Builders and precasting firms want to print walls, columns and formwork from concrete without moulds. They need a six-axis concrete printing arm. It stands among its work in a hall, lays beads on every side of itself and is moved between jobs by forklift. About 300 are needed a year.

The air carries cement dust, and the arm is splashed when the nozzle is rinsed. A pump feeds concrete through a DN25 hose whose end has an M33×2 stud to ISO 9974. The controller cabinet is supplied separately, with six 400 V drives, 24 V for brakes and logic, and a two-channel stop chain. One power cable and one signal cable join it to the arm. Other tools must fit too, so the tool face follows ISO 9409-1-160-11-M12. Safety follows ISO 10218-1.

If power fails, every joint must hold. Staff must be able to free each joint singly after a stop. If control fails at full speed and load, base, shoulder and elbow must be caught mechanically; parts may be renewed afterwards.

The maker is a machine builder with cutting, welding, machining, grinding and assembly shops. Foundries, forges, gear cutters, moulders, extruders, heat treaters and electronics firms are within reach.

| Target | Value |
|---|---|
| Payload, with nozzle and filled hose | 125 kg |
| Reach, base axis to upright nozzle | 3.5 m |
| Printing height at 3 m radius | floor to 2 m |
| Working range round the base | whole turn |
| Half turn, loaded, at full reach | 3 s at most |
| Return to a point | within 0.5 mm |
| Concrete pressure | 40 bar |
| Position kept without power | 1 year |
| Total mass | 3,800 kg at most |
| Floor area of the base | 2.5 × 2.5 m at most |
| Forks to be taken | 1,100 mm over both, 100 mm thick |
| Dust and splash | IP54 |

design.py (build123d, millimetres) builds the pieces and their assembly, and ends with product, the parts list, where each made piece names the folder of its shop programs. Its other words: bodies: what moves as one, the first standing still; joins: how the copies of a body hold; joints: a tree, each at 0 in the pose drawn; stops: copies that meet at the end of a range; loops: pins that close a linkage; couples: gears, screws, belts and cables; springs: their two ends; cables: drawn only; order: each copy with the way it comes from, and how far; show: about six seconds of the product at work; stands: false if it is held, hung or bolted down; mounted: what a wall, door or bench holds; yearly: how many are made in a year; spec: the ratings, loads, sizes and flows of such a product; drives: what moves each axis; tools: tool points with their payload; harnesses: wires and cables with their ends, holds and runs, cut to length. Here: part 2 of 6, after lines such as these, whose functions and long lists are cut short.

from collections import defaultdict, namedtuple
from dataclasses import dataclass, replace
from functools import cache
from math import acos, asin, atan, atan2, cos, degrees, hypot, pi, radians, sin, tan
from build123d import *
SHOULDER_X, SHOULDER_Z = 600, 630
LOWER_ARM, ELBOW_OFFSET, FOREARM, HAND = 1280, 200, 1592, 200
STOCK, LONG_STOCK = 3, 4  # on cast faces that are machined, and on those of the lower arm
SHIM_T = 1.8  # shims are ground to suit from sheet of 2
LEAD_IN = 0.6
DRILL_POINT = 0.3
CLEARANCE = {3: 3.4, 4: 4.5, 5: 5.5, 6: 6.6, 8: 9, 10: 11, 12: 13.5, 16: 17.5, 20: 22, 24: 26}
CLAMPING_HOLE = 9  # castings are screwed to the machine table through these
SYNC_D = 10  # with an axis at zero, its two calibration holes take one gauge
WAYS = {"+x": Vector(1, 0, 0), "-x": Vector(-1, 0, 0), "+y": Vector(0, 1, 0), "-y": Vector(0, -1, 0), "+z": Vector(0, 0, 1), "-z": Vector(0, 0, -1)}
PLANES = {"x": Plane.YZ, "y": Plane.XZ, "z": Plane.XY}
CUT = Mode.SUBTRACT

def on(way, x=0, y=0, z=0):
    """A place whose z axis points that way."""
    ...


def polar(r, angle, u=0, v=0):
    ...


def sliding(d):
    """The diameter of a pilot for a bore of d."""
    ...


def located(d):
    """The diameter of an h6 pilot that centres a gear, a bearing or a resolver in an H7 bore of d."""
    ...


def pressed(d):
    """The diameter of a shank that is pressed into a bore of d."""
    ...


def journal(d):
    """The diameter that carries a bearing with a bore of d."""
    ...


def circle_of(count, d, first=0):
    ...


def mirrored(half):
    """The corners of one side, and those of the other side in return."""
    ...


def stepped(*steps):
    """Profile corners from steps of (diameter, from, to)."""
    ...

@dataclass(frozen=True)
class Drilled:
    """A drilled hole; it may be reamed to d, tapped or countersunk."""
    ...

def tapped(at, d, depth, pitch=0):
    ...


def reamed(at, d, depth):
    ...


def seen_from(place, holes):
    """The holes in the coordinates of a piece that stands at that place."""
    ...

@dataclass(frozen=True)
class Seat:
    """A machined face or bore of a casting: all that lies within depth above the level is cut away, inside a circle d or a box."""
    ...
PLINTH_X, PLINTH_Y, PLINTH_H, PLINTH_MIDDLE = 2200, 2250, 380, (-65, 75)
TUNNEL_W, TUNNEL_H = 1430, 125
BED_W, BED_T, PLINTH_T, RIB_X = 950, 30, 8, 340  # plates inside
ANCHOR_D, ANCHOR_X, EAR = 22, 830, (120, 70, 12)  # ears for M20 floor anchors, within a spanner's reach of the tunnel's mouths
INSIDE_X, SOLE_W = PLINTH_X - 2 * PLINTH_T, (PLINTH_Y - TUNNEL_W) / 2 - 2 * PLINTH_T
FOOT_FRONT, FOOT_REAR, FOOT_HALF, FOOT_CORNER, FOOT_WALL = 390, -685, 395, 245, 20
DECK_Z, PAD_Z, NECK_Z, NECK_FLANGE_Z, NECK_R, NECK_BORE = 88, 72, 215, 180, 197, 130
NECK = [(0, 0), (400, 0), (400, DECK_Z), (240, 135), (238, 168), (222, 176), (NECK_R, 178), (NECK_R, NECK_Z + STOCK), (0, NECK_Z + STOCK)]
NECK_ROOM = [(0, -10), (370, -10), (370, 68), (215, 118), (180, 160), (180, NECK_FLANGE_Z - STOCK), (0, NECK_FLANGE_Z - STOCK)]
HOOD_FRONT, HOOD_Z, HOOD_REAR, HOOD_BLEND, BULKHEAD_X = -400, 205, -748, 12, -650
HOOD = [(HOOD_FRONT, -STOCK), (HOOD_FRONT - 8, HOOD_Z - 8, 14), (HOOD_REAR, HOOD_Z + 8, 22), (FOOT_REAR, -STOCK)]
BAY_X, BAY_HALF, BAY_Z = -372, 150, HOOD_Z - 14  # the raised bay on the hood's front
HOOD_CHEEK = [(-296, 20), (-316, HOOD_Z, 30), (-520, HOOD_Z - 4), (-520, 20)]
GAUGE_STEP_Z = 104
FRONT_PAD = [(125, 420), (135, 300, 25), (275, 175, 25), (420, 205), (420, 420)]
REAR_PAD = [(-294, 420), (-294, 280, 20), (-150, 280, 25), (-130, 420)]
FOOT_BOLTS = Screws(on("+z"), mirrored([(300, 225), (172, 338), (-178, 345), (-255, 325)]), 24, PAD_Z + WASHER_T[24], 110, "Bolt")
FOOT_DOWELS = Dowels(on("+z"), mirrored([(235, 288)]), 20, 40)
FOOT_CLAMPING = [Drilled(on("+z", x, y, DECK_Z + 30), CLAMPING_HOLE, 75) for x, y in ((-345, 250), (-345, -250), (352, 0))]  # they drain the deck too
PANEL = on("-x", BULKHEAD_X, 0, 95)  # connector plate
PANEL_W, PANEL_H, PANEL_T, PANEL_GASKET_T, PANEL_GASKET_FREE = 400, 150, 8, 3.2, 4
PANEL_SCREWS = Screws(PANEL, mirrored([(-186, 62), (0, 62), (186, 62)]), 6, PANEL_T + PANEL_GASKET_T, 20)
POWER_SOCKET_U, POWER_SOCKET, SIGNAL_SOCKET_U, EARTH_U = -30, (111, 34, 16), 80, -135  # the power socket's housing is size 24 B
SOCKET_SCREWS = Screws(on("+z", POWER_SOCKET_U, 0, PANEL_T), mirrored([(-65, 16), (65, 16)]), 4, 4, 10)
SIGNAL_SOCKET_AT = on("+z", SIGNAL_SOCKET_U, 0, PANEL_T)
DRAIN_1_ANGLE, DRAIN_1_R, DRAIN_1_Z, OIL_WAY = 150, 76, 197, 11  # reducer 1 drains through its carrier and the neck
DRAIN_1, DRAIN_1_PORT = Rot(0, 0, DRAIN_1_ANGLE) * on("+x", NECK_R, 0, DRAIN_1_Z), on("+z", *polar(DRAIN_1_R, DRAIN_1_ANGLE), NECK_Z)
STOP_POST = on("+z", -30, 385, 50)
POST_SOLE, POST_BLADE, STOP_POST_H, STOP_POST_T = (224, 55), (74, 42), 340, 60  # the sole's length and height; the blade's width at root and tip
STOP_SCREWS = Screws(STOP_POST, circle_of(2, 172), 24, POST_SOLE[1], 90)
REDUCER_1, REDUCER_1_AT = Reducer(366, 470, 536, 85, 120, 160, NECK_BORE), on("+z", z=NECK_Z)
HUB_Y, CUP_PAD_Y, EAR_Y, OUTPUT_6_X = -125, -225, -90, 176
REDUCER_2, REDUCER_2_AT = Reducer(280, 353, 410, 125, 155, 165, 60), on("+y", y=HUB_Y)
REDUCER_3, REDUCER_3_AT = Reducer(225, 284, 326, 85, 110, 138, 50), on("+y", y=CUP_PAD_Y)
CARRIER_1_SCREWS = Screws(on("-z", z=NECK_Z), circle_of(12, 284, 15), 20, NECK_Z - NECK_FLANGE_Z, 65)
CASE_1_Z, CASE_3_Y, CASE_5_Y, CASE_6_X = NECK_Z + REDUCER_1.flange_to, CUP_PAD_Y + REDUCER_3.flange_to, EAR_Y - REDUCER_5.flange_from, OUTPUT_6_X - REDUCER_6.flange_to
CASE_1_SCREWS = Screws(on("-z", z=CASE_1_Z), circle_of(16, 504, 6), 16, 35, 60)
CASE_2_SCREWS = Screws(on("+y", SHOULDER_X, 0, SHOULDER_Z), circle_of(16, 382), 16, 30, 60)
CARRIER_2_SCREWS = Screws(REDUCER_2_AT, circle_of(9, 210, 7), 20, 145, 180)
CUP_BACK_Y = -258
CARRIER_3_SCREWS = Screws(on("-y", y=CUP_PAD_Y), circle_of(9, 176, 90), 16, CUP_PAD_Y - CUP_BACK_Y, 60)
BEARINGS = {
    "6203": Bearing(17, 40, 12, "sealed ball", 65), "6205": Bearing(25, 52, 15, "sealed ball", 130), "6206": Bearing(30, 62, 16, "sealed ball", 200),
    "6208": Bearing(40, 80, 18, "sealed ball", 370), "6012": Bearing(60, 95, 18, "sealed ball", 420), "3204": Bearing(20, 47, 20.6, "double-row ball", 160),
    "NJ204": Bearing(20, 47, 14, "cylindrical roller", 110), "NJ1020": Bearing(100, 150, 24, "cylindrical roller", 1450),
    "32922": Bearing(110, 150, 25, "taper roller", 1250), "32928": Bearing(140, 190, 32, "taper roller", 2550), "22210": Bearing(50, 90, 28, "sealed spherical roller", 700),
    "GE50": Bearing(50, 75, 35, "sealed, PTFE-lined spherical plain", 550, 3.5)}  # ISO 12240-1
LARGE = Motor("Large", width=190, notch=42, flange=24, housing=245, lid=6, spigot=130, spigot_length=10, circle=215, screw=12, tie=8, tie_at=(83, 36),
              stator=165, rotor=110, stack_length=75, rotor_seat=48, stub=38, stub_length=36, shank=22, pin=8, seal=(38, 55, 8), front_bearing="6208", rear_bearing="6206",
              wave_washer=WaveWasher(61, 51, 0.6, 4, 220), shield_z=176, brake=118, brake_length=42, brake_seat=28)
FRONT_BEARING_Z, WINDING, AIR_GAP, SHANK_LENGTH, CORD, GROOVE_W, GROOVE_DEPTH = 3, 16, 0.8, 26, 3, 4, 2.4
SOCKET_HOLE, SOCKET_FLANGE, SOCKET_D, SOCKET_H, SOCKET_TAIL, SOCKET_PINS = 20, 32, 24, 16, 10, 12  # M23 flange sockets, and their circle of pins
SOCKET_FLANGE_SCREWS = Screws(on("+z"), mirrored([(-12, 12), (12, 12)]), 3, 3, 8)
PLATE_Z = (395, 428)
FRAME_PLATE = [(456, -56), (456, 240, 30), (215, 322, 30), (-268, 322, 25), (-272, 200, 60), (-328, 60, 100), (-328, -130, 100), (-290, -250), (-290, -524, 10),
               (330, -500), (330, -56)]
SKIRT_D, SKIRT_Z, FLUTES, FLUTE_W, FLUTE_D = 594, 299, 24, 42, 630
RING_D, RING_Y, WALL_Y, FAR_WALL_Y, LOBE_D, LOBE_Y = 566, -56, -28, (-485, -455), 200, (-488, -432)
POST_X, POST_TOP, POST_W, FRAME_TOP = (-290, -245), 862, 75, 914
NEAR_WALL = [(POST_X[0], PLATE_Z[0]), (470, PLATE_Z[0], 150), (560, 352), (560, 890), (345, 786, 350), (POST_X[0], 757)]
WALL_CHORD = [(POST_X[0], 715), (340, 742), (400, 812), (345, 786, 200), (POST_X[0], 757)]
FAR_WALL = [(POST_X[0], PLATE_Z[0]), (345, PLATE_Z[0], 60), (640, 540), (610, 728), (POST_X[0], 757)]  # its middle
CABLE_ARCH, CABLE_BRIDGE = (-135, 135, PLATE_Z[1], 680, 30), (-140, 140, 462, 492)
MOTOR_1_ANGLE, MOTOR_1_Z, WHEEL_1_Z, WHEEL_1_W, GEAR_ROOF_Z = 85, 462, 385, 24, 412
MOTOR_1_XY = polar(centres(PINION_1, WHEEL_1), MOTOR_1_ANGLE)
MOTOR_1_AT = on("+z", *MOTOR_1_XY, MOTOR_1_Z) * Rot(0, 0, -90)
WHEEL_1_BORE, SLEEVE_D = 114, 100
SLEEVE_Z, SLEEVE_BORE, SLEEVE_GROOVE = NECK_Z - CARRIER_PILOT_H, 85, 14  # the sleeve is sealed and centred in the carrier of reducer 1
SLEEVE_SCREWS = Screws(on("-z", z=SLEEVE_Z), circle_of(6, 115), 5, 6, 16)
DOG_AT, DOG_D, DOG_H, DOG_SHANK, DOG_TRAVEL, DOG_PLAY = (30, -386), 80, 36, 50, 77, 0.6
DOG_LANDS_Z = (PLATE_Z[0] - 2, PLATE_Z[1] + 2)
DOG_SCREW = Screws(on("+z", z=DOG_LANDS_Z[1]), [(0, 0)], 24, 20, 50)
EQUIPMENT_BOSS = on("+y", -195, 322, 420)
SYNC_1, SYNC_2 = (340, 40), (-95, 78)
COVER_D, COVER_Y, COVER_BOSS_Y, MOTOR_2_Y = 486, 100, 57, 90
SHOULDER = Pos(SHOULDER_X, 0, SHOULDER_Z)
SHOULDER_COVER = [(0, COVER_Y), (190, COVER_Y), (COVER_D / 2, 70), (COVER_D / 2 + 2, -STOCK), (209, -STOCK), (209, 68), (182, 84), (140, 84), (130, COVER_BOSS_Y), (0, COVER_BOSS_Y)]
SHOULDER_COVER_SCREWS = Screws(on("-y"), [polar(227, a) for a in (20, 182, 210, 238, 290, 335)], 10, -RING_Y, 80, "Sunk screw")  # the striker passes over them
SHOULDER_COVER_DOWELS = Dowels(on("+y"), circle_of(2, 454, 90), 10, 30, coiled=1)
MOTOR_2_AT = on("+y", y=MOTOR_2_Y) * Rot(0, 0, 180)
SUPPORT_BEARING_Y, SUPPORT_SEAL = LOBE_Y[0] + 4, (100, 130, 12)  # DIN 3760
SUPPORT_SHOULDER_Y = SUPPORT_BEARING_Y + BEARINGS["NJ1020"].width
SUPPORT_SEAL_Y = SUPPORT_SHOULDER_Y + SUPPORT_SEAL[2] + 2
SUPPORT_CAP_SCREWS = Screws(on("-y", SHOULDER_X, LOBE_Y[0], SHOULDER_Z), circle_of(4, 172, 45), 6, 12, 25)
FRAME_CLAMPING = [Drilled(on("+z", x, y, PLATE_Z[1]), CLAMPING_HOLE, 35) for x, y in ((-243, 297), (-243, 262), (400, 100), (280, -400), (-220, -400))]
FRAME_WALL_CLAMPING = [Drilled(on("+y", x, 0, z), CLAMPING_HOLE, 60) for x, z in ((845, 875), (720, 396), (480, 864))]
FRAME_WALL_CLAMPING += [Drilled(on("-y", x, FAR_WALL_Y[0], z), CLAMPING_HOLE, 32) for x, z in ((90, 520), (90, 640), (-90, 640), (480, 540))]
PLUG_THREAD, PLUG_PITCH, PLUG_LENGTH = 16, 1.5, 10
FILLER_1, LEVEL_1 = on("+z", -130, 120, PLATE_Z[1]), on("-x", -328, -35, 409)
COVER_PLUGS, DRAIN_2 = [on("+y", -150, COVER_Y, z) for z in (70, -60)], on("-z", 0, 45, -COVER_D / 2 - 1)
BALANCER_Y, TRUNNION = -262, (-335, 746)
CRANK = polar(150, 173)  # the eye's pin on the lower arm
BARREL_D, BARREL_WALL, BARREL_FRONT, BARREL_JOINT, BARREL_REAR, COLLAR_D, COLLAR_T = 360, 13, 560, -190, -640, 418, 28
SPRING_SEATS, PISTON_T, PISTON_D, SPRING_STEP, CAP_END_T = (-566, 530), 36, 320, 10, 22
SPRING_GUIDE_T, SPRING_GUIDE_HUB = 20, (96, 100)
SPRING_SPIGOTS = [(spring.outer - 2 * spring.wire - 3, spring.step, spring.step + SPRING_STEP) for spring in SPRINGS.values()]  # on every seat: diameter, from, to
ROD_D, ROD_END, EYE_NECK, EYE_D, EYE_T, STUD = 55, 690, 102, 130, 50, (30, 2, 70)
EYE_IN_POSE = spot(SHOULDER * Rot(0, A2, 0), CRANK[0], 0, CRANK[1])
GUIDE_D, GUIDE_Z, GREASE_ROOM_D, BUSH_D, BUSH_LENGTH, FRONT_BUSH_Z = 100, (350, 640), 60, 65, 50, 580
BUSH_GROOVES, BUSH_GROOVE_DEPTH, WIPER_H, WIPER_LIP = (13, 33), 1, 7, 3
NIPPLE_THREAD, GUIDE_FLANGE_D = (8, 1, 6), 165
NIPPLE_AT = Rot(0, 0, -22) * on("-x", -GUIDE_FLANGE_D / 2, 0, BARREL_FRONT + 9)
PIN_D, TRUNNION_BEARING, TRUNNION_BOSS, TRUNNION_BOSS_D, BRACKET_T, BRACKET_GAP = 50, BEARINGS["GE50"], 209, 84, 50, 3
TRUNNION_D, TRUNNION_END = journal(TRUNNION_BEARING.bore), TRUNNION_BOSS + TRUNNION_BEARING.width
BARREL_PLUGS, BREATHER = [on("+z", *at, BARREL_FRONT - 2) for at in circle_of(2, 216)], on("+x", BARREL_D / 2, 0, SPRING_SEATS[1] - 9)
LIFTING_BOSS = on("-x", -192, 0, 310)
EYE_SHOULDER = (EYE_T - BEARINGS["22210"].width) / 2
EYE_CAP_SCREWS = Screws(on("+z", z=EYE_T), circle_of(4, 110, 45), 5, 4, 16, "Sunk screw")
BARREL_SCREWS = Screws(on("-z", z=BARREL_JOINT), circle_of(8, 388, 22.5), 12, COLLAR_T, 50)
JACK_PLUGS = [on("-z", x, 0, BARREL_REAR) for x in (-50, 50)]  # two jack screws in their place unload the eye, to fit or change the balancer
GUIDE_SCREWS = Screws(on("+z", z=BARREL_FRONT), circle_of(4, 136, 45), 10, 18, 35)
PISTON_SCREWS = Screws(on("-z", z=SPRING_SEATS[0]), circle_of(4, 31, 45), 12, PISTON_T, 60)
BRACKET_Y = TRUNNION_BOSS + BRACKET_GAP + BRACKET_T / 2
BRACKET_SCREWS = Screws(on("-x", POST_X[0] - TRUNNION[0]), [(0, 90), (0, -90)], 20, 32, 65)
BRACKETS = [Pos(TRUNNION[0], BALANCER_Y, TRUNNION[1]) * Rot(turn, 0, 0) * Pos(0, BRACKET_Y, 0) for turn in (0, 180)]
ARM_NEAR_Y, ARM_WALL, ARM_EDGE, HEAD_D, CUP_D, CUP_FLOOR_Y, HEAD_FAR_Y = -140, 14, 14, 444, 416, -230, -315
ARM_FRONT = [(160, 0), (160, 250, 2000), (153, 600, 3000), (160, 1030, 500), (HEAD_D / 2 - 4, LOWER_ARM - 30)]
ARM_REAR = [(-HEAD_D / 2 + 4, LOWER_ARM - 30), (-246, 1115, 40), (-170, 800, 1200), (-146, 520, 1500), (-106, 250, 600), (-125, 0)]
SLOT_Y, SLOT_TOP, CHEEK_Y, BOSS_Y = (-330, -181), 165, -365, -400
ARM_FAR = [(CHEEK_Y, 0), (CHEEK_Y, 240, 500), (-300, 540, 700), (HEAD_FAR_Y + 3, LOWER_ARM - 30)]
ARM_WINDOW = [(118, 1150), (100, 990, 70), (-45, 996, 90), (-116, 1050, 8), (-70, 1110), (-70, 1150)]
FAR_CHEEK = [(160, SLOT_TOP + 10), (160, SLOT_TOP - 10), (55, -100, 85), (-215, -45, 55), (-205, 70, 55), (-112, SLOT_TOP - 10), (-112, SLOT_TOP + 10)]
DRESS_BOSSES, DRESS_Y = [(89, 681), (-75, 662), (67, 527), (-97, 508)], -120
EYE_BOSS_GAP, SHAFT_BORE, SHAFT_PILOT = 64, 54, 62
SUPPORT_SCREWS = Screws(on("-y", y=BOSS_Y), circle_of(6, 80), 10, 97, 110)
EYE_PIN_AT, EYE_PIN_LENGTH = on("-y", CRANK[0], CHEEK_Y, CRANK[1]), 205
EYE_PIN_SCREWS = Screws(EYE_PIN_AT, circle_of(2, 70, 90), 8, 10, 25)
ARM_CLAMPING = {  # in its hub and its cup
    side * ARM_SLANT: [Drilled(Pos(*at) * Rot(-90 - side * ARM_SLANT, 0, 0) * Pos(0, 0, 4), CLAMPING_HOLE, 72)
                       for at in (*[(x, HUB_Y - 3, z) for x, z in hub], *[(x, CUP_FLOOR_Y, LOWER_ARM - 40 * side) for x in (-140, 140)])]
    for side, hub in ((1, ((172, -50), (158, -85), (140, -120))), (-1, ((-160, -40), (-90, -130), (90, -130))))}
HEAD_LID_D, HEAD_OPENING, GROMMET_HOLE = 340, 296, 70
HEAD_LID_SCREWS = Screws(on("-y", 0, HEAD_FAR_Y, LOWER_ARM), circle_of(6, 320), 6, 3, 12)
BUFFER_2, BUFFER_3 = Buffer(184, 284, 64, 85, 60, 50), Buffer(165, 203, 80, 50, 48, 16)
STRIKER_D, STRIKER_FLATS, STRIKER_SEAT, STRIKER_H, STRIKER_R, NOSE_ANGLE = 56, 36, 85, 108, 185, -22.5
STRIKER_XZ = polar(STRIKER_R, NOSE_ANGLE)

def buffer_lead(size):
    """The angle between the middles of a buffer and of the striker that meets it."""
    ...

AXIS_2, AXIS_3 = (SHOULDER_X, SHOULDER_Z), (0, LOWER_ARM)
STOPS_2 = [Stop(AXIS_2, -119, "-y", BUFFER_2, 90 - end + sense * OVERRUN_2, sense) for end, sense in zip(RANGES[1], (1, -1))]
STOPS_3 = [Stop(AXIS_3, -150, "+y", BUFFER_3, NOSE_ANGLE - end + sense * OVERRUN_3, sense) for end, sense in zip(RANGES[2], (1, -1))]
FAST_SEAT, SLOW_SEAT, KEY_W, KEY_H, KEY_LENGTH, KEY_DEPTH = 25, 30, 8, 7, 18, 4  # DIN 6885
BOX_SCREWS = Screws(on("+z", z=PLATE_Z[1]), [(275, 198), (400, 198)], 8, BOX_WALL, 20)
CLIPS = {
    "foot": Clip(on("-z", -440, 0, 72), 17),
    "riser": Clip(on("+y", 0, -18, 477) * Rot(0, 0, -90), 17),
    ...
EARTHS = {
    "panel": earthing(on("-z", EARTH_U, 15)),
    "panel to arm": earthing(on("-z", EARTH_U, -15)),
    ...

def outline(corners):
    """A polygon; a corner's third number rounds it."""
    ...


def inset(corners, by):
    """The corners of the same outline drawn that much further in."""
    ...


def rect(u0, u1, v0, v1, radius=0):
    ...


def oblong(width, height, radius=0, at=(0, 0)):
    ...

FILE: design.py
def discs(d, *points):
    with BuildSketch() as sketch:
        with Locations(*(points or [(0, 0)])):
            Circle(d / 2)
    return sketch.sketch


def bar(a, b, width):
    with BuildSketch() as sketch:
        SlotCenterPoint(((a[0] + b[0]) / 2, (a[1] + b[1]) / 2), b, width)
    return sketch.sketch


def polygon(sides, across_corners, turn=0):
    return outline(circle_of(sides, across_corners, turn))


def laid(sketch, axis, level):
    """The sketch on the plane across that axis: it reads (y, z) across x, (x, z) across y and (x, y) across z."""
    return Pos(WAYS["+" + axis] * level) * (PLANES[axis] * sketch)


def pad(sketch, axis, start, end, mode=Mode.ADD, edge=0):
    """Extrudes the sketch from start to end; edge rounds the rim at the end."""
    way = WAYS["+" + axis] * (1 if end > start else -1)
    solid = extrude(laid(sketch, axis, start), abs(end - start), dir=way, mode=Mode.PRIVATE if edge else mode)
    if edge:
        solid = Part([s.fillet(edge, s.faces().sort_by(Axis((0, 0, 0), way))[-1].edges()) for s in solid.solids()])
        if mode != Mode.PRIVATE:
            add(solid, mode=mode)
    return solid


def spun(profile, axis="z", at=(0, 0), mode=Mode.ADD):
    """Revolves a profile of (radius, place along the axis) about the axis through at."""
    plane, way = PLANES[axis], WAYS["+" + axis]
    origin = plane.from_local_coords(at)
    return revolve(Plane(origin, x_dir=plane.x_dir, z_dir=plane.x_dir.cross(way)) * outline(profile), Axis(origin, way), mode=mode)


def eased(profile):
    """The profile with a lead-in chamfer on each square outside corner. It runs up its outside and down its inside."""
    profile = [p for p, q in zip(profile, [*profile[1:], profile[0]]) if p != q]
    corners = []
    for before, corner, after in zip([profile[-1], *profile], profile, [*profile[1:], profile[0]]):
        a, b = Vector(*corner) - Vector(*before), Vector(*after) - Vector(*corner)
        if corner[0] and abs(a.dot(b)) < 1e-6 and a.cross(b).Z > 0 and min(a.length, b.length) > 2.4 * LEAD_IN:
            corners += [tuple(Vector(*corner) + way.normalized() * LEAD_IN)[:2] for way in (-a, b)]
        else:
            corners.append(corner)
    return corners


def turned(profile):
    return spun(eased(profile))


@cache
def hole_shape(d, depth, tap, tap_depth, sink):
    mouth = max(d, tap) / 2
    wall = [(sink / 2, 0), (mouth, mouth - sink / 2)] if sink else [(mouth, 0)]
    thread = [(mouth, -tap_depth), (d / 2, -tap_depth)] if tap else []
    corners = [(0, 0), *wall, *thread, (d / 2, -depth), (0, -depth - DRILL_POINT * d)]
    return Solid.revolve(Face(Wire.make_polygon([(r, 0, z) for r, z in corners])), 360, Axis.Z)


def drill(holes):
    add([h.at * hole_shape(h.d, h.depth, h.tap, h.tap_depth, h.sink) for h in holes], mode=CUT)


def machine(seats):
    for s in seats:
        axis, sign = s.way[1], 1 if s.way[0] == "+" else -1
        top, r = s.level + sign * s.depth, s.d / 2
        if s.mouth is None:
            pad(rect(*s.box) if s.box else discs(s.d, s.at), axis, s.level, top, CUT)
        else:
            spun([(0, s.level), (r, s.level), (r, s.mouth - sign * LEAD_IN), (r + LEAD_IN, s.mouth), (0, s.mouth)], axis, s.at, CUT)


def bored(way, mouth, d, depth, at=(0, 0)):
    """A bore that fits, from a machined face."""
    return Seat(way, mouth - depth * (1 if way[0] == "+" else -1), d, at, depth, mouth=mouth)


def tooth_gaps(gear):
    """The gaps of an involute spur gear of 20 degrees, with a tooth on the x axis."""
    pitch_r, pressure = gear.module * gear.teeth / 2, radians(20)
    base, root, top = pitch_r * cos(pressure), pitch_r - 1.25 * gear.module, pitch_r + 1.1 * gear.module

    def flank(r):
        roll = acos(min(base / r, 1))
        return degrees(pi / 2 / gear.teeth + gear.backlash / 2 / pitch_r - tan(pressure) + pressure + tan(roll) - roll)

    start = max(base, root)
    side = [polar(r, flank(r)) for r in (start + (top - start) * (k / 4) ** 1.5 for k in range(5))]
    foot = [polar(root, flank(root))] * (root < base)
    with BuildSketch() as gap:
        with BuildLine():
            Spline(*side)
            Spline(*[(u, -v) for u, v in side])
            Polyline(*mirrored([side[0], *foot]))
            Polyline(*mirrored([side[-1], (top + 1, 0)]))
        make_face()
    return Sketch([gap.face().rotate(Axis.Z, (k + 0.5) * 360 / gear.teeth) for k in range(gear.teeth)])


def keyway(bore):
    return rect(0, bore / 2 + KEY_H - KEY_DEPTH + 0.3, -KEY_W / 2, KEY_W / 2)


def key_seat(d, middle):
    half = KEY_W / 2
    return Seat("+x", d / 2 - KEY_DEPTH, depth=KEY_DEPTH + 1, box=(-half, half, middle - KEY_LENGTH / 2, middle + KEY_LENGTH / 2, half - 0.1))


def folded(size):
    """The section of an angle: its base lies toward -x, its leg rises, and the inside radius is one thickness."""
    t = size.t
    return outline([(-size.base, 0), (0, 0, 2 * t), (0, size.leg), (-t, size.leg), (-t, t, t), (-size.base, t)])


def plug_holes(places, depth=22):
    return [tapped(at, PLUG_THREAD, depth, PLUG_PITCH) for at in places]


def oil_ways(places, depth):
    """Plug holes that are drilled on to the oil."""
    return [*plug_holes(places, PLUG_LENGTH + 2), *[Drilled(at, OIL_WAY, depth) for at in places]]


def earth_holes(*names):
    return [hole for name in names for hole in EARTHS[name].tapped]


def socket_holes(at, wall):
    return [Drilled(at, SOCKET_HOLE, wall), *seen_from(at.inverse(), SOCKET_FLANGE_SCREWS.tapped)]


def clip_holes(*names):
    return [hole for name in names for hole in CLIPS[name].screw.tapped]


# Plinth

def make_plinth_bed():
    with BuildPart() as p:
        pad(oblong(INSIDE_X, BED_W), "z", 0, BED_T)
        drill(BED_HOLES)
    return p.part


FOOT_AT = Pos(0, 0, PLINTH_H + SHIM_T) * Rot(0, 0, -90)
BED_AT = Pos(*PLINTH_MIDDLE, PLINTH_H - BED_T)
BED_HOLES = [*seen_from(Pos(0, 0, SHIM_T) * FOOT_AT.inverse() * BED_AT,
                        [replace(h, tap_depth=BED_T + 6, depth=BED_T + 12) for h in FOOT_BOLTS.tapped] + [replace(h, depth=BED_T + 1) for h in FOOT_DOWELS.below]),
             *seen_from(FOOT_AT.inverse() * BED_AT, earth_holes("plinth"))]
DECK_W = (PLINTH_Y - BED_W) / 2 - PLINTH_T


def make_plinth_deck():
    with BuildPart() as p:
        pad(oblong(INSIDE_X, DECK_W), "z", 0, PLINTH_T)
    return p.part


def make_plinth_side():
    half = [(PLINTH_H, PLINTH_Y / 2), (0, PLINTH_Y / 2), (0, TUNNEL_W / 2), (TUNNEL_H, TUNNEL_W / 2)]
    with BuildPart() as p:
        pad(outline([(v, u) for u, v in mirrored(half)]), "z", 0, PLINTH_T)
    return p.part


def make_plinth_end():
    with BuildPart() as p:
        pad(rect(-INSIDE_X / 2, INSIDE_X / 2, 0, PLINTH_H), "z", 0, PLINTH_T)
    return p.part


def make_plinth_web():
    with BuildPart() as p:
        pad(rect(-INSIDE_X / 2, INSIDE_X / 2, 0, PLINTH_H - PLINTH_T), "z", 0, PLINTH_T)
    return p.part


def make_plinth_rib():
    with BuildPart() as p:
        pad(rect(-TUNNEL_W / 2, TUNNEL_W / 2, TUNNEL_H, PLINTH_H - BED_T), "z", 0, PLINTH_T)
    return p.part


def make_plinth_sole():
    with BuildPart() as p:
        pad(oblong(INSIDE_X, SOLE_W), "z", 0, PLINTH_T)
    return p.part


def make_plinth_ear():
    length, width, thickness = EAR
    with BuildPart() as p:
        pad(outline([(-length / 2, 0), (length / 2, 0), (length / 2, width, 20), (-length / 2, width, 20)]), "z", 0, thickness)
        pad(discs(ANCHOR_D, (0, width / 2)), "z", 0, thickness, CUT)
    return p.part


def make_foot_shim(thickness=SHIM_T):  # one at each bolt, so that the foot lies flat within 0.1 on the welded bed
    with BuildPart() as p:
        pad(discs(58), "z", 0, thickness)
        pad(discs(CLEARANCE[FOOT_BOLTS.d]), "z", 0, thickness, CUT)
    return p.part


# Foot and axis 1

STOP_SEAT = Seat("+z", STOP_POST.position.Z, box=(-154, 94, 353, 440, 12))
FOOT_SEATS = [Seat("-z", 0, box=(HOOD_REAR, FOOT_FRONT + 30, -FOOT_HALF - 30, FOOT_HALF + 30, 12)), Seat("-z", NECK_FLANGE_Z, 322),
              Seat("+z", NECK_Z, 400), bored("+z", NECK_Z, NECK_BORE, 39),
              *[Seat("+z", PAD_Z, 52, at) for at in FOOT_BOLTS.points], STOP_SEAT]
FOOT_HOLES = [*[replace(h, at=h.at * Pos(0, 0, -4)) for h in FOOT_BOLTS.clear], *[replace(h, depth=PAD_Z + 4) for h in FOOT_DOWELS.above], *CARRIER_1_SCREWS.clear,
              *PANEL_SCREWS.tapped, *STOP_SCREWS.tapped, *clip_holes("foot"), *earth_holes("foot", "foot to plinth"), reamed(on("+z", *SYNC_1, PAD_Z), SYNC_D, 12),
              *oil_ways([DRAIN_1], NECK_R - DRAIN_1_R), Drilled(DRAIN_1_PORT, OIL_WAY, NECK_Z - DRAIN_1_Z + 5)]


def foot_casting():
    plan = mirrored([(FOOT_FRONT, FOOT_HALF, FOOT_CORNER), (HOOD_FRONT - 40, FOOT_HALF)])
    pads = [[(x, side * y, *r) for x, y, *r in corners] for corners in (FRONT_PAD, REAR_PAD) for side in (1, -1)]
    clip = CLIPS["foot"].at.position
    with BuildPart() as room:
        spun(NECK_ROOM)
        pad(outline(inset(plan, FOOT_WALL - 1)), "z", -10, DECK_Z - FOOT_WALL)
        pad(rect(BULKHEAD_X + 16, HOOD_FRONT - 22, 18 - FOOT_HALF, FOOT_HALF - 18, 20), "z", -10, HOOD_Z - 24, edge=10)
        pad(rect(HOOD_FRONT - 50, HOOD_FRONT, FOOT_WALL - 1 - FOOT_HALF, FOOT_HALF + 1 - FOOT_WALL), "z", -10, DECK_Z - FOOT_WALL)
        for corners in pads:
            pad(outline(inset(corners, -16)), "z", 48, NECK_Z, CUT)
        pad(rect(230, 400, -75, 75, 10), "z", 52, NECK_Z, CUT)
        pad(rect(-178, 172, 325, 400), "z", -10, NECK_Z, CUT)  # a beam from bolt to bolt carries the stop post
        pad(discs(58, *FOOT_BOLTS.points), "z", -10, NECK_Z, CUT)
        pad(discs(46, *FOOT_DOWELS.points), "z", -10, NECK_Z, CUT)
        for x, y in FOOT_BOLTS.points:  # a rib from the neck through each bolt's boss
            way = degrees(atan2(y, x))
            pad(bar(polar(200, way), polar(520, way), 18), "z", 8, NECK_Z, CUT)
        pad(rect(-460, -150, -60, 60), "z", 0, 100, edge=15)
        pad(rect(clip.X, BAY_X - FOOT_WALL, FOOT_WALL - BAY_HALF, BAY_HALF - FOOT_WALL, 12), "z", -10, BAY_Z - FOOT_WALL, edge=10)  # the bay is hollow
        pad(rect(clip.X - FOOT_WALL / 2, clip.X + FOOT_WALL / 2, -48, 24, 8), "z", clip.Z, HOOD_Z, CUT)  # a rib under the roof carries the cable clip
    with BuildPart() as hood:
        pad(outline(HOOD), "y", -FOOT_HALF, FOOT_HALF)
        fillet(hood.faces().filter_by(Axis.Y).edges().filter_by(lambda e: e.center().Z > 0), HOOD_BLEND)
    with BuildPart() as p:
        spun(NECK)
        pad(outline(plan), "z", -STOCK, NECK_Z + STOCK, Mode.INTERSECT)
        pad(outline(plan), "z", -STOCK, DECK_Z)
        add(hood.part)
        pad(outline(mirrored([(BAY_X, BAY_HALF, 12), (-420, 165)])), "z", 20, BAY_Z, edge=10)
        pad(rect(-400, -200, -80, 80), "z", 20, 120, edge=18)
        for side in (1, -1):
            pad(outline(HOOD_CHEEK), "y", side * FOOT_HALF, side * (FOOT_HALF - 28))
        add(room.part, mode=CUT)
        for corners in pads:
            pad(outline(corners), "z", PAD_Z + STOCK, 160, CUT)
        pad(oblong(POST_SOLE[0] + 4, STOP_POST_T + 4, 4, tuple(STOP_POST.position)), "z", -STOCK, DECK_Z)
        pad(rect(*STOP_SEAT.box), "z", STOP_SEAT.level + STOCK, 160, CUT)
        pad(outline(mirrored([(400, 58), (330, 58), (248, 52, 8)])), "z", GAUGE_STEP_Z, 160, CUT)  # the step for the levelling gauge
        pad(rect(322, 400, -58, 58, 8), "z", PAD_Z, 160, CUT)
        pad(rect(25 - FOOT_HALF, FOOT_HALF - 25, -30, HOOD_Z - 18, 15), "x", HOOD_REAR - 5, BULKHEAD_X, CUT)
        pad(oblong(PANEL_W - 56, PANEL_H - 50, 12, (0, PANEL.position.Z)), "x", BULKHEAD_X, BULKHEAD_X + 20, CUT)
        pad(discs(NECK_BORE - 2 * STOCK), "z", 150, 230, CUT)
    return p.part


def make_foot():
    with BuildPart() as p:
        add(foot_casting())
        machine(FOOT_SEATS)
        drill(FOOT_HOLES + FOOT_CLAMPING)
    return p.part


STOP_PLATE_AT = STOP_POST * on("-y", y=STOP_POST_T / 2)
STOP_POST_SEAT = Seat("-y", 0, box=(-140, 140, -30, STOP_POST_T + 30, 12))
STOP_POST_HOLES = seen_from(STOP_PLATE_AT, STOP_SCREWS.clear)


def stop_post_blank():
    (length, sole), (root, top) = POST_SOLE, POST_BLADE
    half = [(-STOCK, length / 2), (sole, length / 2, 6), (sole, root / 2, 25), (STOP_POST_H, top / 2, 6)]
    with BuildPart() as p:
        pad(outline([(v, u, *r) for u, v, *r in mirrored(half)]), "z", 0, STOP_POST_T)
    return p.part


def make_stop_post():
    with BuildPart() as p:
        add(stop_post_blank())
        machine([STOP_POST_SEAT])
        drill(STOP_POST_HOLES)
    return p.part


PANEL_HOLES = [*seen_from(PANEL * Pos(0, 0, PANEL_GASKET_T), PANEL_SCREWS.clear),
               *[tapped(h.at, h.tap, PANEL_T + 2) if h.tap else h
                 for h in SOCKET_SCREWS.tapped + socket_holes(SIGNAL_SOCKET_AT, PANEL_T + 1) + earth_holes("panel", "panel to arm", "panel to foot")]]


def make_connector_plate():
    with BuildPart() as p:
        pad(oblong(PANEL_W, PANEL_H, 8), "z", 0, PANEL_T)
        pad(oblong(POWER_SOCKET[0] + 1, POWER_SOCKET[1] + 1, 2, (POWER_SOCKET_U, 0)), "z", 0, PANEL_T, CUT)
        drill(PANEL_HOLES)
    return p.part


def make_connector_gasket():
    with BuildPart() as p:
        pad(oblong(PANEL_W, PANEL_H, 8), "z", 0, PANEL_GASKET_FREE)
        pad(oblong(PANEL_W - 56, PANEL_H - 50, 12), "z", 0, PANEL_GASKET_FREE, CUT)
        pad(discs(CLEARANCE[6], *PANEL_SCREWS.points), "z", 0, PANEL_GASKET_FREE, CUT)
    return p.part


DOG_TOP = DOG_LANDS_Z[0] - DOG_PLAY
STOP_DOG = [(0, DOG_TOP - DOG_H), *stepped((DOG_D, DOG_TOP - DOG_H, DOG_TOP), (DOG_SHANK, DOG_TOP, DOG_LANDS_Z[1])), (0, DOG_LANDS_Z[1])]


def make_stop_dog():
    with BuildPart() as p:
        turned(STOP_DOG)
        drill(DOG_SCREW.tapped)
    return p.part


def make_dog_washer():
    with BuildPart() as p:
        pad(discs(DOG_D), "z", 0, DOG_SCREW.grip)
        pad(discs(CLEARANCE[DOG_SCREW.d]), "z", 0, DOG_SCREW.grip, CUT)
    return p.part


SLEEVE_LENGTH = PLATE_Z[1] + 4 - SLEEVE_Z
CABLE_SLEEVE = stepped((NECK_BORE - 3, -SLEEVE_SCREWS.grip, 0), (SLEEVE_D, 0, SLEEVE_GROOVE), (SLEEVE_D - 2 * GROOVE_DEPTH, SLEEVE_GROOVE, SLEEVE_GROOVE + GROOVE_W),
                       (SLEEVE_D, SLEEVE_GROOVE + GROOVE_W, SLEEVE_LENGTH), (SLEEVE_BORE, SLEEVE_LENGTH, -SLEEVE_SCREWS.grip))
CABLE_SLEEVE_HOLES = seen_from(Pos(0, 0, SLEEVE_Z), SLEEVE_SCREWS.clear)


def make_cable_sleeve():
    with BuildPart() as p:
        turned(CABLE_SLEEVE)
        drill(CABLE_SLEEVE_HOLES)
    return p.part


def dog_track(d):
    """The box that a circle on the dog sweeps."""
    x, y = DOG_AT
    return x - DOG_TRAVEL - d / 2, x + DOG_TRAVEL + d / 2, y - (d + DOG_PLAY) / 2, y + (d + DOG_PLAY) / 2, d / 2


DOG_SLOT = Seat("-z", DOG_LANDS_Z[1] + STOCK + 1, depth=DOG_LANDS_Z[1] - DOG_LANDS_Z[0] + STOCK + 1, box=dog_track(DOG_SHANK))
DOG_LANDS = [Seat(way, z, box=dog_track(DOG_D + 4)) for way, z in zip(("-z", "+z"), DOG_LANDS_Z)]

FRAME_SEATS = [Seat("-z", CASE_1_Z, REDUCER_1.flange + 4), bored("-z", CASE_1_Z, REDUCER_1.body, 20), Seat("-z", GEAR_ROOF_Z, 170), bored("-z", GEAR_ROOF_Z, NECK_BORE, 12),
               Seat("+z", MOTOR_1_Z, 290, MOTOR_1_XY), bored("+z", MOTOR_1_Z, LARGE.spigot, 12, MOTOR_1_XY),
               Seat("+y", 0, COVER_D + 16, AXIS_2), bored("+y", 0, REDUCER_2.body, 22, AXIS_2),
               Seat("-y", LOBE_Y[0], LOBE_D + 4, AXIS_2), bored("-y", LOBE_Y[0], BEARINGS["NJ1020"].outside, SUPPORT_SHOULDER_Y - LOBE_Y[0], AXIS_2),
               bored("-y", SUPPORT_SHOULDER_Y, SUPPORT_SEAL[1], SUPPORT_SEAL_Y - SUPPORT_SHOULDER_Y, AXIS_2)]
POSTS_Y = (-POST_W / 2, 2 * BALANCER_Y + POST_W / 2)
POST_SEATS = [Seat("-x", POST_X[0], box=(y - 39, y + 39, 620, POST_TOP + 12, 5)) for y in POSTS_Y]
FRAME_HOLES = [*CASE_1_SCREWS.tapped, *LARGE.mounting(MOTOR_1_AT).tapped, *CASE_2_SCREWS.tapped, *SUPPORT_CAP_SCREWS.tapped, *[h for stop in STOPS_2 for h in stop.holes], *BOX_SCREWS.tapped,
               *seen_from(SHOULDER.inverse(), SHOULDER_COVER_SCREWS.clear + SHOULDER_COVER_DOWELS.below), *plug_holes([FILLER_1]), *oil_ways([LEVEL_1], 132),
               *[h for at in BRACKETS for h in seen_from(at.inverse(), BRACKET_SCREWS.tapped)], *clip_holes("riser", "wall", "floor", "shoulder"), *earth_holes("frame"),
               tapped(EQUIPMENT_BOSS, 12, 20), reamed(on("+z", *SYNC_1, PLATE_Z[1]), SYNC_D, 35), reamed(SHOULDER * on("-y", y=FAR_WALL_Y[0]) * Pos(*SYNC_2), SYNC_D, 32)]


def frame_casting():
    with BuildPart() as p:
        pad(outline(FRAME_PLATE), "z", *PLATE_Z)
        pad(discs(SKIRT_D), "z", SKIRT_Z, PLATE_Z[0])
        with BuildSketch(Plane.XY.offset(SKIRT_Z)):
            with PolarLocations(FLUTE_D / 2 - 15, FLUTES, 7.5):
                RectangleRounded(30, FLUTE_W, 5)
        extrude(amount=PLATE_Z[0] - SKIRT_Z)
        pad(rect(-80, 212, 110, 322, 8), "z", PLATE_Z[1], 446)  # the seat of motor 1
        pad(oblong(LARGE.width + 4, LARGE.width + 4, 10, MOTOR_1_XY), "z", 446, MOTOR_1_Z + STOCK)
        pad(outline(NEAR_WALL), "y", WALL_Y, -1)
        pad(outline(WALL_CHORD), "y", RING_Y, -1)
        pad(discs(RING_D, AXIS_2), "y", RING_Y, -1, edge=6)
        pad(outline([(SHOULDER_X, 700), (874, 700), (874, FRAME_TOP, 25), (SHOULDER_X, FRAME_TOP)]), "y", RING_Y + 2, -12, edge=6)  # the lug of the arm lock
        pad(discs(COVER_D + 10, AXIS_2), "y", -2, STOCK)
        pad(discs(60, (185, 580)), "y", -2, 0)
        pad(outline(FAR_WALL), "y", *FAR_WALL_Y)
        pad(discs(LOBE_D, AXIS_2), "y", LOBE_Y[0] - STOCK, LOBE_Y[1], edge=6)
        for near in (0, 2 * BALANCER_Y + POST_W):
            pad(rect(POST_X[0], POST_X[1], near - POST_W, near), "z", PLATE_Z[1], POST_TOP)
            pad(rect(near - POST_W, near, 630, POST_TOP), "x", POST_X[0], POST_X[0] - STOCK)
        for stop in STOPS_2:
            pad(stop.lug(RING_D - 2), "y", WALL_Y, stop.y)
        pad(rect(-228, -162, 280, EQUIPMENT_BOSS.position.Y, 6), "z", PLATE_Z[1], 440, edge=5)
        # The dog's lands and slot, cable ways, the way in for the eye's pin and the gear room
        for d, mode in ((DOG_D + 2, Mode.ADD), (DOG_SHANK - 2 * STOCK, CUT)):
            pad(rect(*dog_track(d)), "z", DOG_LANDS_Z[0] - STOCK, DOG_LANDS_Z[1] + STOCK, mode)
        pad(rect(*CABLE_ARCH), "y", WALL_Y - 1, 1, CUT)
        pad(rect(*CABLE_BRIDGE), "y", -40, CLIPS["riser"].at.position.Y)
        pad(rect(-200, 30, PLATE_Z[1] + 1, 560, 30), "y", FAR_WALL_Y[0] - 1, FAR_WALL_Y[1] + 1, CUT)
        pad(discs(94, (EYE_IN_POSE.X, EYE_IN_POSE.Z)), "y", LOBE_Y[0] - 5, LOBE_Y[1], CUT)
        spun([(0, SKIRT_Z), *stepped((REDUCER_1.flange + 12, SKIRT_Z, CASE_1_Z - STOCK), (REDUCER_1.body - 2 * STOCK, CASE_1_Z - STOCK, CASE_1_Z + 18),
                                     (REDUCER_1.body + 4, CASE_1_Z + 18, 380), (402, 380, GEAR_ROOF_Z + 1), (160, GEAR_ROOF_Z + 1, GEAR_ROOF_Z - STOCK),
                                     (SLEEVE_D + 12, GEAR_ROOF_Z - STOCK, PLATE_Z[1] + 1)), (0, PLATE_Z[1] + 1)], mode=CUT)
        pad(discs(96, MOTOR_1_XY), "z", 378, MOTOR_1_Z + STOCK, CUT)
        spun([(0, RING_Y), *stepped((REDUCER_2.body + 4, RING_Y, -20), (REDUCER_2.body - 2 * STOCK, -20, STOCK)), (0, STOCK)], "y", AXIS_2, CUT)
        pad(discs(BEARINGS["NJ1020"].outside - 10, AXIS_2), "y", LOBE_Y[0] - 5, SUPPORT_SHOULDER_Y - STOCK, CUT)
        pad(discs(SUPPORT_SEAL[1] - 2 * STOCK, AXIS_2), "y", LOBE_Y[0], LOBE_Y[1] + 5, CUT)
        pad(discs(COVER_D + 54, AXIS_2), "y", STOCK + 1, 330, CUT)
    return p.part


def make_frame():
    with BuildPart() as p:
        add(frame_casting())
        machine([*FRAME_SEATS, *POST_SEATS, *DOG_LANDS, DOG_SLOT])
        drill(FRAME_HOLES + FRAME_CLAMPING + FRAME_WALL_CLAMPING)
    return p.part


# Axis 2

MOTOR_RECESS = (-101, 101, -101, 101, 14)
SHOULDER_COVER_SEATS = [Seat("-y", 0, COVER_D + 10), Seat("+y", MOTOR_2_Y, depth=COVER_Y - MOTOR_2_Y + 1, box=MOTOR_RECESS), bored("+y", MOTOR_2_Y, LARGE.spigot, 12)]
SHOULDER_COVER_HOLES = [*SHOULDER_COVER_SCREWS.tapped, *SHOULDER_COVER_DOWELS.above, *LARGE.mounting(MOTOR_2_AT).tapped, *plug_holes(COVER_PLUGS), *oil_ways([DRAIN_2], 40)]


def shoulder_cover_casting():
    with BuildPart() as p:
        spun(SHOULDER_COVER, "y")
        pad(oblong(196, 196, 14), "y", MOTOR_2_Y + STOCK, COVER_Y, CUT)
        pad(discs(LARGE.spigot - 10), "y", 0, COVER_Y, CUT)
    return p.part


def make_shoulder_cover():
    with BuildPart() as p:
        add(shoulder_cover_casting())
        machine(SHOULDER_COVER_SEATS)
        drill(SHOULDER_COVER_HOLES)
    return p.part


ELBOW = Pos(0, 0, LOWER_ARM)
LOWER_ARM_SEATS = [Seat(*face, depth=LONG_STOCK + 1) for face in (("+y", HUB_Y, REDUCER_2.carrier + 4), ("+y", CUP_PAD_Y, REDUCER_3.carrier + 14, AXIS_3),
                                                                  ("-y", BOSS_Y, 124), ("-y", CUP_BACK_Y, 208, AXIS_3))]
LOWER_ARM_HOLES = [*CARRIER_2_SCREWS.tapped, reamed(REDUCER_2_AT, REDUCER_2.pilot, 62), *seen_from(ELBOW.inverse(), [*CARRIER_3_SCREWS.clear, reamed(REDUCER_3_AT, REDUCER_3.pilot, 35)]),
                   *SUPPORT_SCREWS.tapped, reamed(SUPPORT_SCREWS.at, SHAFT_PILOT, 40), reamed(EYE_PIN_AT, PIN_D, EYE_PIN_LENGTH + 3), *EYE_PIN_SCREWS.tapped,
                   *HEAD_LID_SCREWS.tapped, *[h for stop in STOPS_3 for h in stop.holes], *earth_holes("lower arm"),
                   reamed(on("-y", y=CHEEK_Y) * Pos(*SYNC_2), SYNC_D, 15), reamed(ELBOW * on("-y", y=HEAD_FAR_Y) * Pos(*STRIKER_XZ), SYNC_D, CUP_FLOOR_Y - HEAD_FAR_Y + 2),
                   *[tapped(on("+y", x, DRESS_Y, z), 12, 18) for x, z in DRESS_BOSSES], *clip_holes("cheek", "head")]


def arm_beam(wall, edge):
    """The lower arm's box section: its side view cut by its front view, drawn in by the wall."""
    side = [(x - wall, *rest) for x, *rest in ARM_FRONT] + [(x + wall, *rest) for x, *rest in ARM_REAR]
    front = [(y + wall, *rest) for y, *rest in ARM_FAR] + [(ARM_NEAR_Y - wall, ARM_FAR[-1][1]), (ARM_NEAR_Y - wall, 0)]
    with BuildPart() as p:
        pad(outline(side), "y", CHEEK_Y - 10, 0)
        pad(outline(front), "x", -HEAD_D, HEAD_D, Mode.INTERSECT)
        fillet(p.edges().filter_by(lambda e: e.bounding_box().size.Z > 1), edge)
        split(bisect_by=Plane.XY.offset(SLOT_TOP + 1.5 * wall))
    return p.part


def lower_arm_casting():
    flank = [Vector(r, -BUFFER_2.height / 2).rotate(Axis.Z, buffer_lead(BUFFER_2)) for r in (BUFFER_2.inner, BUFFER_2.outer)]
    striker = [(v, u, r) for u, v, r in mirrored([(corner.X, corner.Y, 4) for corner in flank])]  # its flanks meet the buffers of axis 2 flat
    with BuildPart() as room:
        add(arm_beam(ARM_WALL, 8))
        pad(discs(HEAD_D - 2 * ARM_WALL - 4, AXIS_3), "y", HEAD_FAR_Y + ARM_WALL, CUP_BACK_Y + 2)
        pad(discs(HEAD_D - 2, AXIS_3), "y", CUP_BACK_Y + 2, 0, CUT)
        pad(rect(-25, 45, 1020, 1060, 10), "y", HEAD_FAR_Y, CLIPS["head"].at.position.Y, CUT)
        pad(rect(-HEAD_D, HEAD_D, 0, BUFFER_2.outer + 20), "y", ARM_NEAR_Y, ARM_NEAR_Y - 30, CUT)  # a thick wall takes the striker's blow into both flanks
    with BuildPart() as p:
        add(arm_beam(0, ARM_EDGE))
        pad(discs(HEAD_D, AXIS_3), "y", ARM_NEAR_Y, HEAD_FAR_Y, edge=ARM_EDGE + 4)
        pad(outline([(160, SLOT_TOP + 30), (160, 0), (-112, 0), (-112, SLOT_TOP + 30)]), "y", SLOT_Y[1], ARM_NEAR_Y - 1)
        pad(discs(400), "y", SLOT_Y[1], HUB_Y - 3)
        pad(outline([(138, 100), (138, 285, 20), (20, 328, 280), (-96, 298, 20), (-96, 100)]), "y", ARM_NEAR_Y - 5, HUB_Y - 3)
        pad(discs(REDUCER_2.carrier), "y", HUB_Y - 3, HUB_Y + LONG_STOCK)
        pad(outline(striker), "y", HUB_Y - 3, RING_Y - 4)
        pad(outline(FAR_CHEEK), "y", CHEEK_Y, SLOT_Y[0])
        spun([(0, BOSS_Y - LONG_STOCK), (56, BOSS_Y - LONG_STOCK), (74, CHEEK_Y), (0, CHEEK_Y)], "y")
        pad(discs(90, CRANK), "y", SLOT_Y[1], BALANCER_Y + EYE_BOSS_GAP / 2)
        pad(discs(90, CRANK), "y", SLOT_Y[0], BALANCER_Y - EYE_BOSS_GAP / 2)
        pad(discs(36, *DRESS_BOSSES), "y", ARM_NEAR_Y - 5, DRESS_Y, edge=3)
        pad(bar(*DRESS_BOSSES[:2], 32), "y", ARM_NEAR_Y - 5, DRESS_Y - 5)
        add(room.part, mode=CUT)
        pad(discs(CUP_D, AXIS_3), "y", CUP_FLOOR_Y, 0, CUT)
        pad(outline(ARM_WINDOW), "y", CUP_FLOOR_Y, 0, CUT)
        for stop in STOPS_3:
            pad(stop.lug(HEAD_D - 6), "y", CUP_FLOOR_Y, stop.y)
        pad(discs(HEAD_OPENING, AXIS_3), "y", HEAD_FAR_Y, CUP_BACK_Y, CUT)
        pad(discs(REDUCER_3.carrier + 10, AXIS_3), "y", CUP_FLOOR_Y, CUP_PAD_Y + LONG_STOCK)
        pad(discs(204, AXIS_3), "y", CUP_FLOOR_Y, CUP_BACK_Y - LONG_STOCK)
        pad(discs(PIN_D - 8, CRANK), "y", CHEEK_Y, CHEEK_Y + EYE_PIN_LENGTH, CUT)
        pad(discs(REDUCER_2.pilot - 8), "y", SLOT_Y[1], 0, CUT)
        pad(discs(REDUCER_3.pilot - 8, AXIS_3), "y", HEAD_FAR_Y, 0, CUT)
        # The cables' way from the hollow shaft into the arm
        spun([(0, BOSS_Y - 5), (26, BOSS_Y - 5), (26, CHEEK_Y - 3), (36, CHEEK_Y), (66, SLOT_Y[0]), (0, SLOT_Y[0])], "y", mode=CUT)
        pad(rect(-70, 110, SLOT_Y[0], -215, 20), "z", SLOT_TOP - 1, SLOT_TOP + 30, CUT)
    return p.part


def make_lower_arm():
    with BuildPart() as p:
        add(lower_arm_casting())
        machine(LOWER_ARM_SEATS)
        drill(sum(ARM_CLAMPING.values(), LOWER_ARM_HOLES))
    return p.part


STRIKER = [(0, -STRIKER_SEAT), *stepped((pressed(STRIKER_D), -STRIKER_SEAT, STRIKER_H)), (0, STRIKER_H)]
STRIKER_SEATS = [Seat(way, side * STRIKER_FLATS / 2, depth=12, box=(-45, 45, -1, STRIKER_H + 20, 12)) for way, side in (("+x", 1), ("-x", -1))]
STRIKER_HOLE = reamed(on("+z", z=STRIKER_H), SYNC_D, 15)


def make_striker():
    with BuildPart() as p:
        turned(STRIKER)
        machine(STRIKER_SEATS)
        drill([STRIKER_HOLE])
    return p.part


SUPPORT_SHAFT = stepped((located(SHAFT_PILOT), -6, 0), (journal(BEARINGS["NJ1020"].bore), 0, SUPPORT_SCREWS.grip), (SHAFT_BORE, SUPPORT_SCREWS.grip, -6))
SUPPORT_SHAFT_HOLES = seen_from(SUPPORT_SCREWS.at, SUPPORT_SCREWS.clear)


def make_support_shaft():
    with BuildPart() as p:
        turned(SUPPORT_SHAFT)
        drill(SUPPORT_SHAFT_HOLES)
    return p.part


SUPPORT_CAP = stepped((sliding(BEARINGS["NJ1020"].outside), -3.8, 0), (190, 0, 12), (112, 12, 10), (SUPPORT_SEAL[1], 10, -3.8))
SUPPORT_CAP_HOLES = seen_from(SUPPORT_CAP_SCREWS.at, SUPPORT_CAP_SCREWS.clear)


def make_support_cap():
    with BuildPart() as p:
        turned(SUPPORT_CAP)
        drill(SUPPORT_CAP_HOLES)
    return p.part


def make_head_lid():
    with BuildPart() as p:
        pad(discs(HEAD_LID_D), "z", 0, HEAD_LID_SCREWS.grip)
        pad(discs(GROMMET_HOLE), "z", 0, HEAD_LID_SCREWS.grip, CUT)  # the lid is threaded on as the harness is drawn in
        pad(discs(CLEARANCE[6], *HEAD_LID_SCREWS.points), "z", 0, HEAD_LID_SCREWS.grip, CUT)
    return p.part


# Balancer

BARREL_R, BARREL_PILOT = BARREL_D / 2, BARREL_D - 12
BALANCER_HOUSING_SEATS = [Seat("-z", BARREL_JOINT, COLLAR_D + 4), bored("-z", BARREL_JOINT, BARREL_PILOT, 6), Seat("+z", BARREL_FRONT, 184), bored("+z", BARREL_FRONT, GUIDE_D, 31)]
BALANCER_HOUSING_HOLES = [*BARREL_SCREWS.tapped, *GUIDE_SCREWS.tapped, tapped(LIFTING_BOSS, 12, 15), *plug_holes(BARREL_PLUGS, PLUG_LENGTH + 2),
                          *plug_holes([BREATHER], BARREL_WALL + 5)]
BARREL_CLAMPING = [Drilled(at, CLAMPING_HOLE, 40) for at in BARREL_PLUGS]
TRUNNION_CLAMPING = [Drilled(on(way, y=sum(WAYS[way]) * TRUNNION_END), CLAMPING_HOLE, TRUNNION_END - BARREL_R + BARREL_WALL + 2) for way in ("+y", "-y")]


def balancer_housing_casting(stock=STOCK):
    """stock: on the trunnions, which are cast on."""
    inner = BARREL_R - BARREL_WALL
    with BuildPart() as p:
        pad(discs(BARREL_D), "z", BARREL_JOINT, BARREL_FRONT - 2, edge=24)
        pad(discs(180), "z", BARREL_FRONT - 2, BARREL_FRONT + STOCK)
        pad(outline([(*at, 25) for at in circle_of(8, COLLAR_D, 22.5)]), "z", BARREL_JOINT - STOCK, BARREL_JOINT + COLLAR_T)
        pad(discs(TRUNNION_BOSS_D), "y", -TRUNNION_BOSS - stock, TRUNNION_BOSS + stock)
        pad(discs(TRUNNION_D + 2 * stock), "y", -TRUNNION_END, TRUNNION_END)
        pad(discs(50, (0, LIFTING_BOSS.position.Z)), "x", 0, LIFTING_BOSS.position.X, edge=5)
        pad(discs(2 * inner), "z", BARREL_JOINT - STOCK, SPRING_SEATS[1], CUT, edge=5)
        for d, _, height in SPRING_SPIGOTS:
            pad(discs(d), "z", SPRING_SEATS[1], SPRING_SEATS[1] - height, edge=3)
        pad(discs(GUIDE_D - 2 * STOCK), "z", 0, BARREL_FRONT + STOCK, CUT)
    return p.part


def make_balancer_housing():
    with BuildPart() as p:
        add(balancer_housing_casting(stock=0))
        machine(BALANCER_HOUSING_SEATS)
        drill(BALANCER_HOUSING_HOLES + BARREL_CLAMPING + TRUNNION_CLAMPING)
    return p.part


CAP_SPIGOT = [(BARREL_R - BARREL_WALL, BARREL_JOINT + 5), (sliding(BARREL_PILOT) / 2 - LEAD_IN, BARREL_JOINT + 5), (sliding(BARREL_PILOT) / 2, BARREL_JOINT + 5 - LEAD_IN),
              (sliding(BARREL_PILOT) / 2, BARREL_JOINT), (COLLAR_D / 2, BARREL_JOINT)]


def balancer_cap_casting():
    with BuildPart() as p:
        pad(discs(BARREL_D), "z", BARREL_JOINT + 5 + STOCK, BARREL_REAR, edge=16)
        pad(outline([(*at, 25) for at in circle_of(8, COLLAR_D, 22.5)]), "z", BARREL_JOINT + STOCK, BARREL_JOINT - COLLAR_T)
        pad(discs(BARREL_D - 2 * BARREL_WALL + 4), "z", BARREL_JOINT + 10, BARREL_REAR + CAP_END_T, CUT, edge=8)
    return p.part


BALANCER_CAP_HOLES = BARREL_SCREWS.clear + plug_holes(JACK_PLUGS, CAP_END_T + 4)


def make_balancer_cap():
    with BuildPart() as p:
        add(balancer_cap_casting())
        spun([*CAP_SPIGOT, (COLLAR_D / 2, 0), (CAP_SPIGOT[0][0], 0)], mode=CUT)
        drill(BALANCER_CAP_HOLES)
    return p.part


ROD_GUIDE = stepped((GUIDE_D - 10, GUIDE_Z[0], SPRING_SEATS[1]), (sliding(GUIDE_D), SPRING_SEATS[1], BARREL_FRONT), (GUIDE_FLANGE_D, BARREL_FRONT, BARREL_FRONT + GUIDE_SCREWS.grip),
                    (GUIDE_D, BARREL_FRONT + GUIDE_SCREWS.grip, GUIDE_Z[1]), (BUSH_D, GUIDE_Z[1], FRONT_BUSH_Z),
                    (GREASE_ROOM_D, FRONT_BUSH_Z, GUIDE_Z[0] + BUSH_LENGTH), (BUSH_D, GUIDE_Z[0] + BUSH_LENGTH, GUIDE_Z[0]))
ROD_GUIDE_HOLES = [*GUIDE_SCREWS.clear, tapped(NIPPLE_AT, NIPPLE_THREAD[0], NIPPLE_THREAD[2] + 2, NIPPLE_THREAD[1]), Drilled(NIPPLE_AT, 6, (GUIDE_FLANGE_D - GREASE_ROOM_D) / 2 + 1)]


def make_rod_guide():
    with BuildPart() as p:
        turned(ROD_GUIDE)
        drill(ROD_GUIDE_HOLES)
    return p.part


BUSH_BORE = ROD_D + 0.18  # it closes by 0.08 as it is pressed in
GUIDE_BUSH = stepped((pressed(BUSH_D), 0, BUSH_LENGTH), (BUSH_BORE, BUSH_LENGTH, 0))
GREASE_GROOVES = [(ROD_D + 2 * BUSH_GROOVE_DEPTH, z, z + GROOVE_W) for z in BUSH_GROOVES]


def make_guide_bush():
    with BuildPart() as p:
        turned(GUIDE_BUSH)
        for d, start, end in GREASE_GROOVES:
            pad(discs(d), "z", start, end, CUT)
    return p.part


SPRING_GUIDE_SEATS = [seat for way, depth in (("-z", 3), ("+z", SPRING_GUIDE_HUB[1])) for end in [WAYS[way].Z * SPRING_GUIDE_HUB[1] / 2]
                      for seat in (Seat(way, end, SPRING_GUIDE_HUB[0]), bored(way, end, BUSH_D, depth))]


def spring_guide_casting():
    half, (hub, length) = SPRING_GUIDE_T / 2, SPRING_GUIDE_HUB
    steps = stepped(*[(d, half + start, half + end) for d, start, end in SPRING_SPIGOTS])
    with BuildPart() as p:
        spun(mirrored([(PISTON_D / 2, half, 2), *steps, (hub / 2, steps[-1][1], 5), (hub / 2, length / 2, 2), (BUSH_D / 2 - STOCK, length / 2)]))
        pad(discs(hub - 4) - discs(BUSH_D - 2 * STOCK), "z", -length / 2 - STOCK, length / 2 + STOCK)
    return p.part


def make_spring_guide():
    with BuildPart() as p:
        add(spring_guide_casting())
        machine(SPRING_GUIDE_SEATS)
    return p.part


PISTON = [(70, -PISTON_T), (PISTON_D / 2, -16), (PISTON_D / 2, 0), *stepped(*SPRING_SPIGOTS, (ROD_D + 0.1, 2 * SPRING_STEP, 0)), (0, 0), (0, -PISTON_T)]
PISTON_HOLES = seen_from(Pos(0, 0, SPRING_SEATS[0]), PISTON_SCREWS.clear)


def make_piston():
    with BuildPart() as p:
        turned(PISTON)
        drill(PISTON_HOLES)
    return p.part


ROD_HOLES = [*PISTON_SCREWS.tapped, tapped(on("+z", z=ROD_END), STUD[0], STUD[2] / 2 + 4, STUD[1])]


def make_piston_rod():
    with BuildPart() as p:
        pad(discs(ROD_D), "z", SPRING_SEATS[0], ROD_END)
        drill(ROD_HOLES)
    return p.part


EYE_SEAT, EYE_BORE = bored("+z", EYE_T, BEARINGS["22210"].outside, EYE_T - EYE_SHOULDER), 78
EYE_THREAD = tapped(on("-x", -EYE_NECK, 0, EYE_T / 2), STUD[0], STUD[2] / 2 + 4, STUD[1])


def rod_eye_blank():
    with BuildPart() as p:
        pad(outline(mirrored([(EYE_D / 2, EYE_D / 2, EYE_D / 2 - 1), (-30, EYE_D / 2, 60), (-EYE_NECK, 30)])), "z", 0, EYE_T)
        pad(discs(EYE_BORE), "z", 0, EYE_T, CUT)
    return p.part


def make_rod_eye():
    with BuildPart() as p:
        add(rod_eye_blank())
        machine([EYE_SEAT])
        drill([EYE_THREAD, *EYE_CAP_SCREWS.tapped])
    return p.part


EYE_CAP = stepped((sliding(EYE_SEAT.d), -EYE_SHOULDER, 0), (EYE_D - 4, 0, EYE_CAP_SCREWS.grip), (EYE_BORE, EYE_CAP_SCREWS.grip, -EYE_SHOULDER))
EYE_CAP_HOLES = seen_from(EYE_CAP_SCREWS.at, EYE_CAP_SCREWS.clear)


def make_eye_cap():  # it holds the bearing against the eye's shoulder
    with BuildPart() as p:
        turned(EYE_CAP)
        drill(EYE_CAP_HOLES)
    return p.part


EYE_PIN = [(0, -EYE_PIN_LENGTH), *stepped((PIN_D - 0.04, -EYE_PIN_LENGTH, 0), (88, 0, EYE_PIN_SCREWS.grip)), (0, EYE_PIN_SCREWS.grip)]
EYE_PIN_HOLES = seen_from(EYE_PIN_AT, EYE_PIN_SCREWS.clear)


def make_eye_pin():
    with BuildPart() as p:
        turned(EYE_PIN)
        drill(EYE_PIN_HOLES)
    return p.part


EYE_SPACER_T = (EYE_BOSS_GAP - BEARINGS["22210"].width) / 2 - 0.3  # faced to suit the cast gap
EYE_SPACER = stepped((60, 0, EYE_SPACER_T), (PIN_D + 0.2, EYE_SPACER_T, 0))

def make_eye_spacer():
    with BuildPart() as p:
        turned(EYE_SPACER)
    return p.part


BRACKET_FOOT = BRACKET_SCREWS.at.position.X
TRUNNION_RELIEF = Seat("-y", TRUNNION_END - BRACKET_Y + 2, TRUNNION_BEARING.outside - 5, depth=TRUNNION_BEARING.set_back + 2)
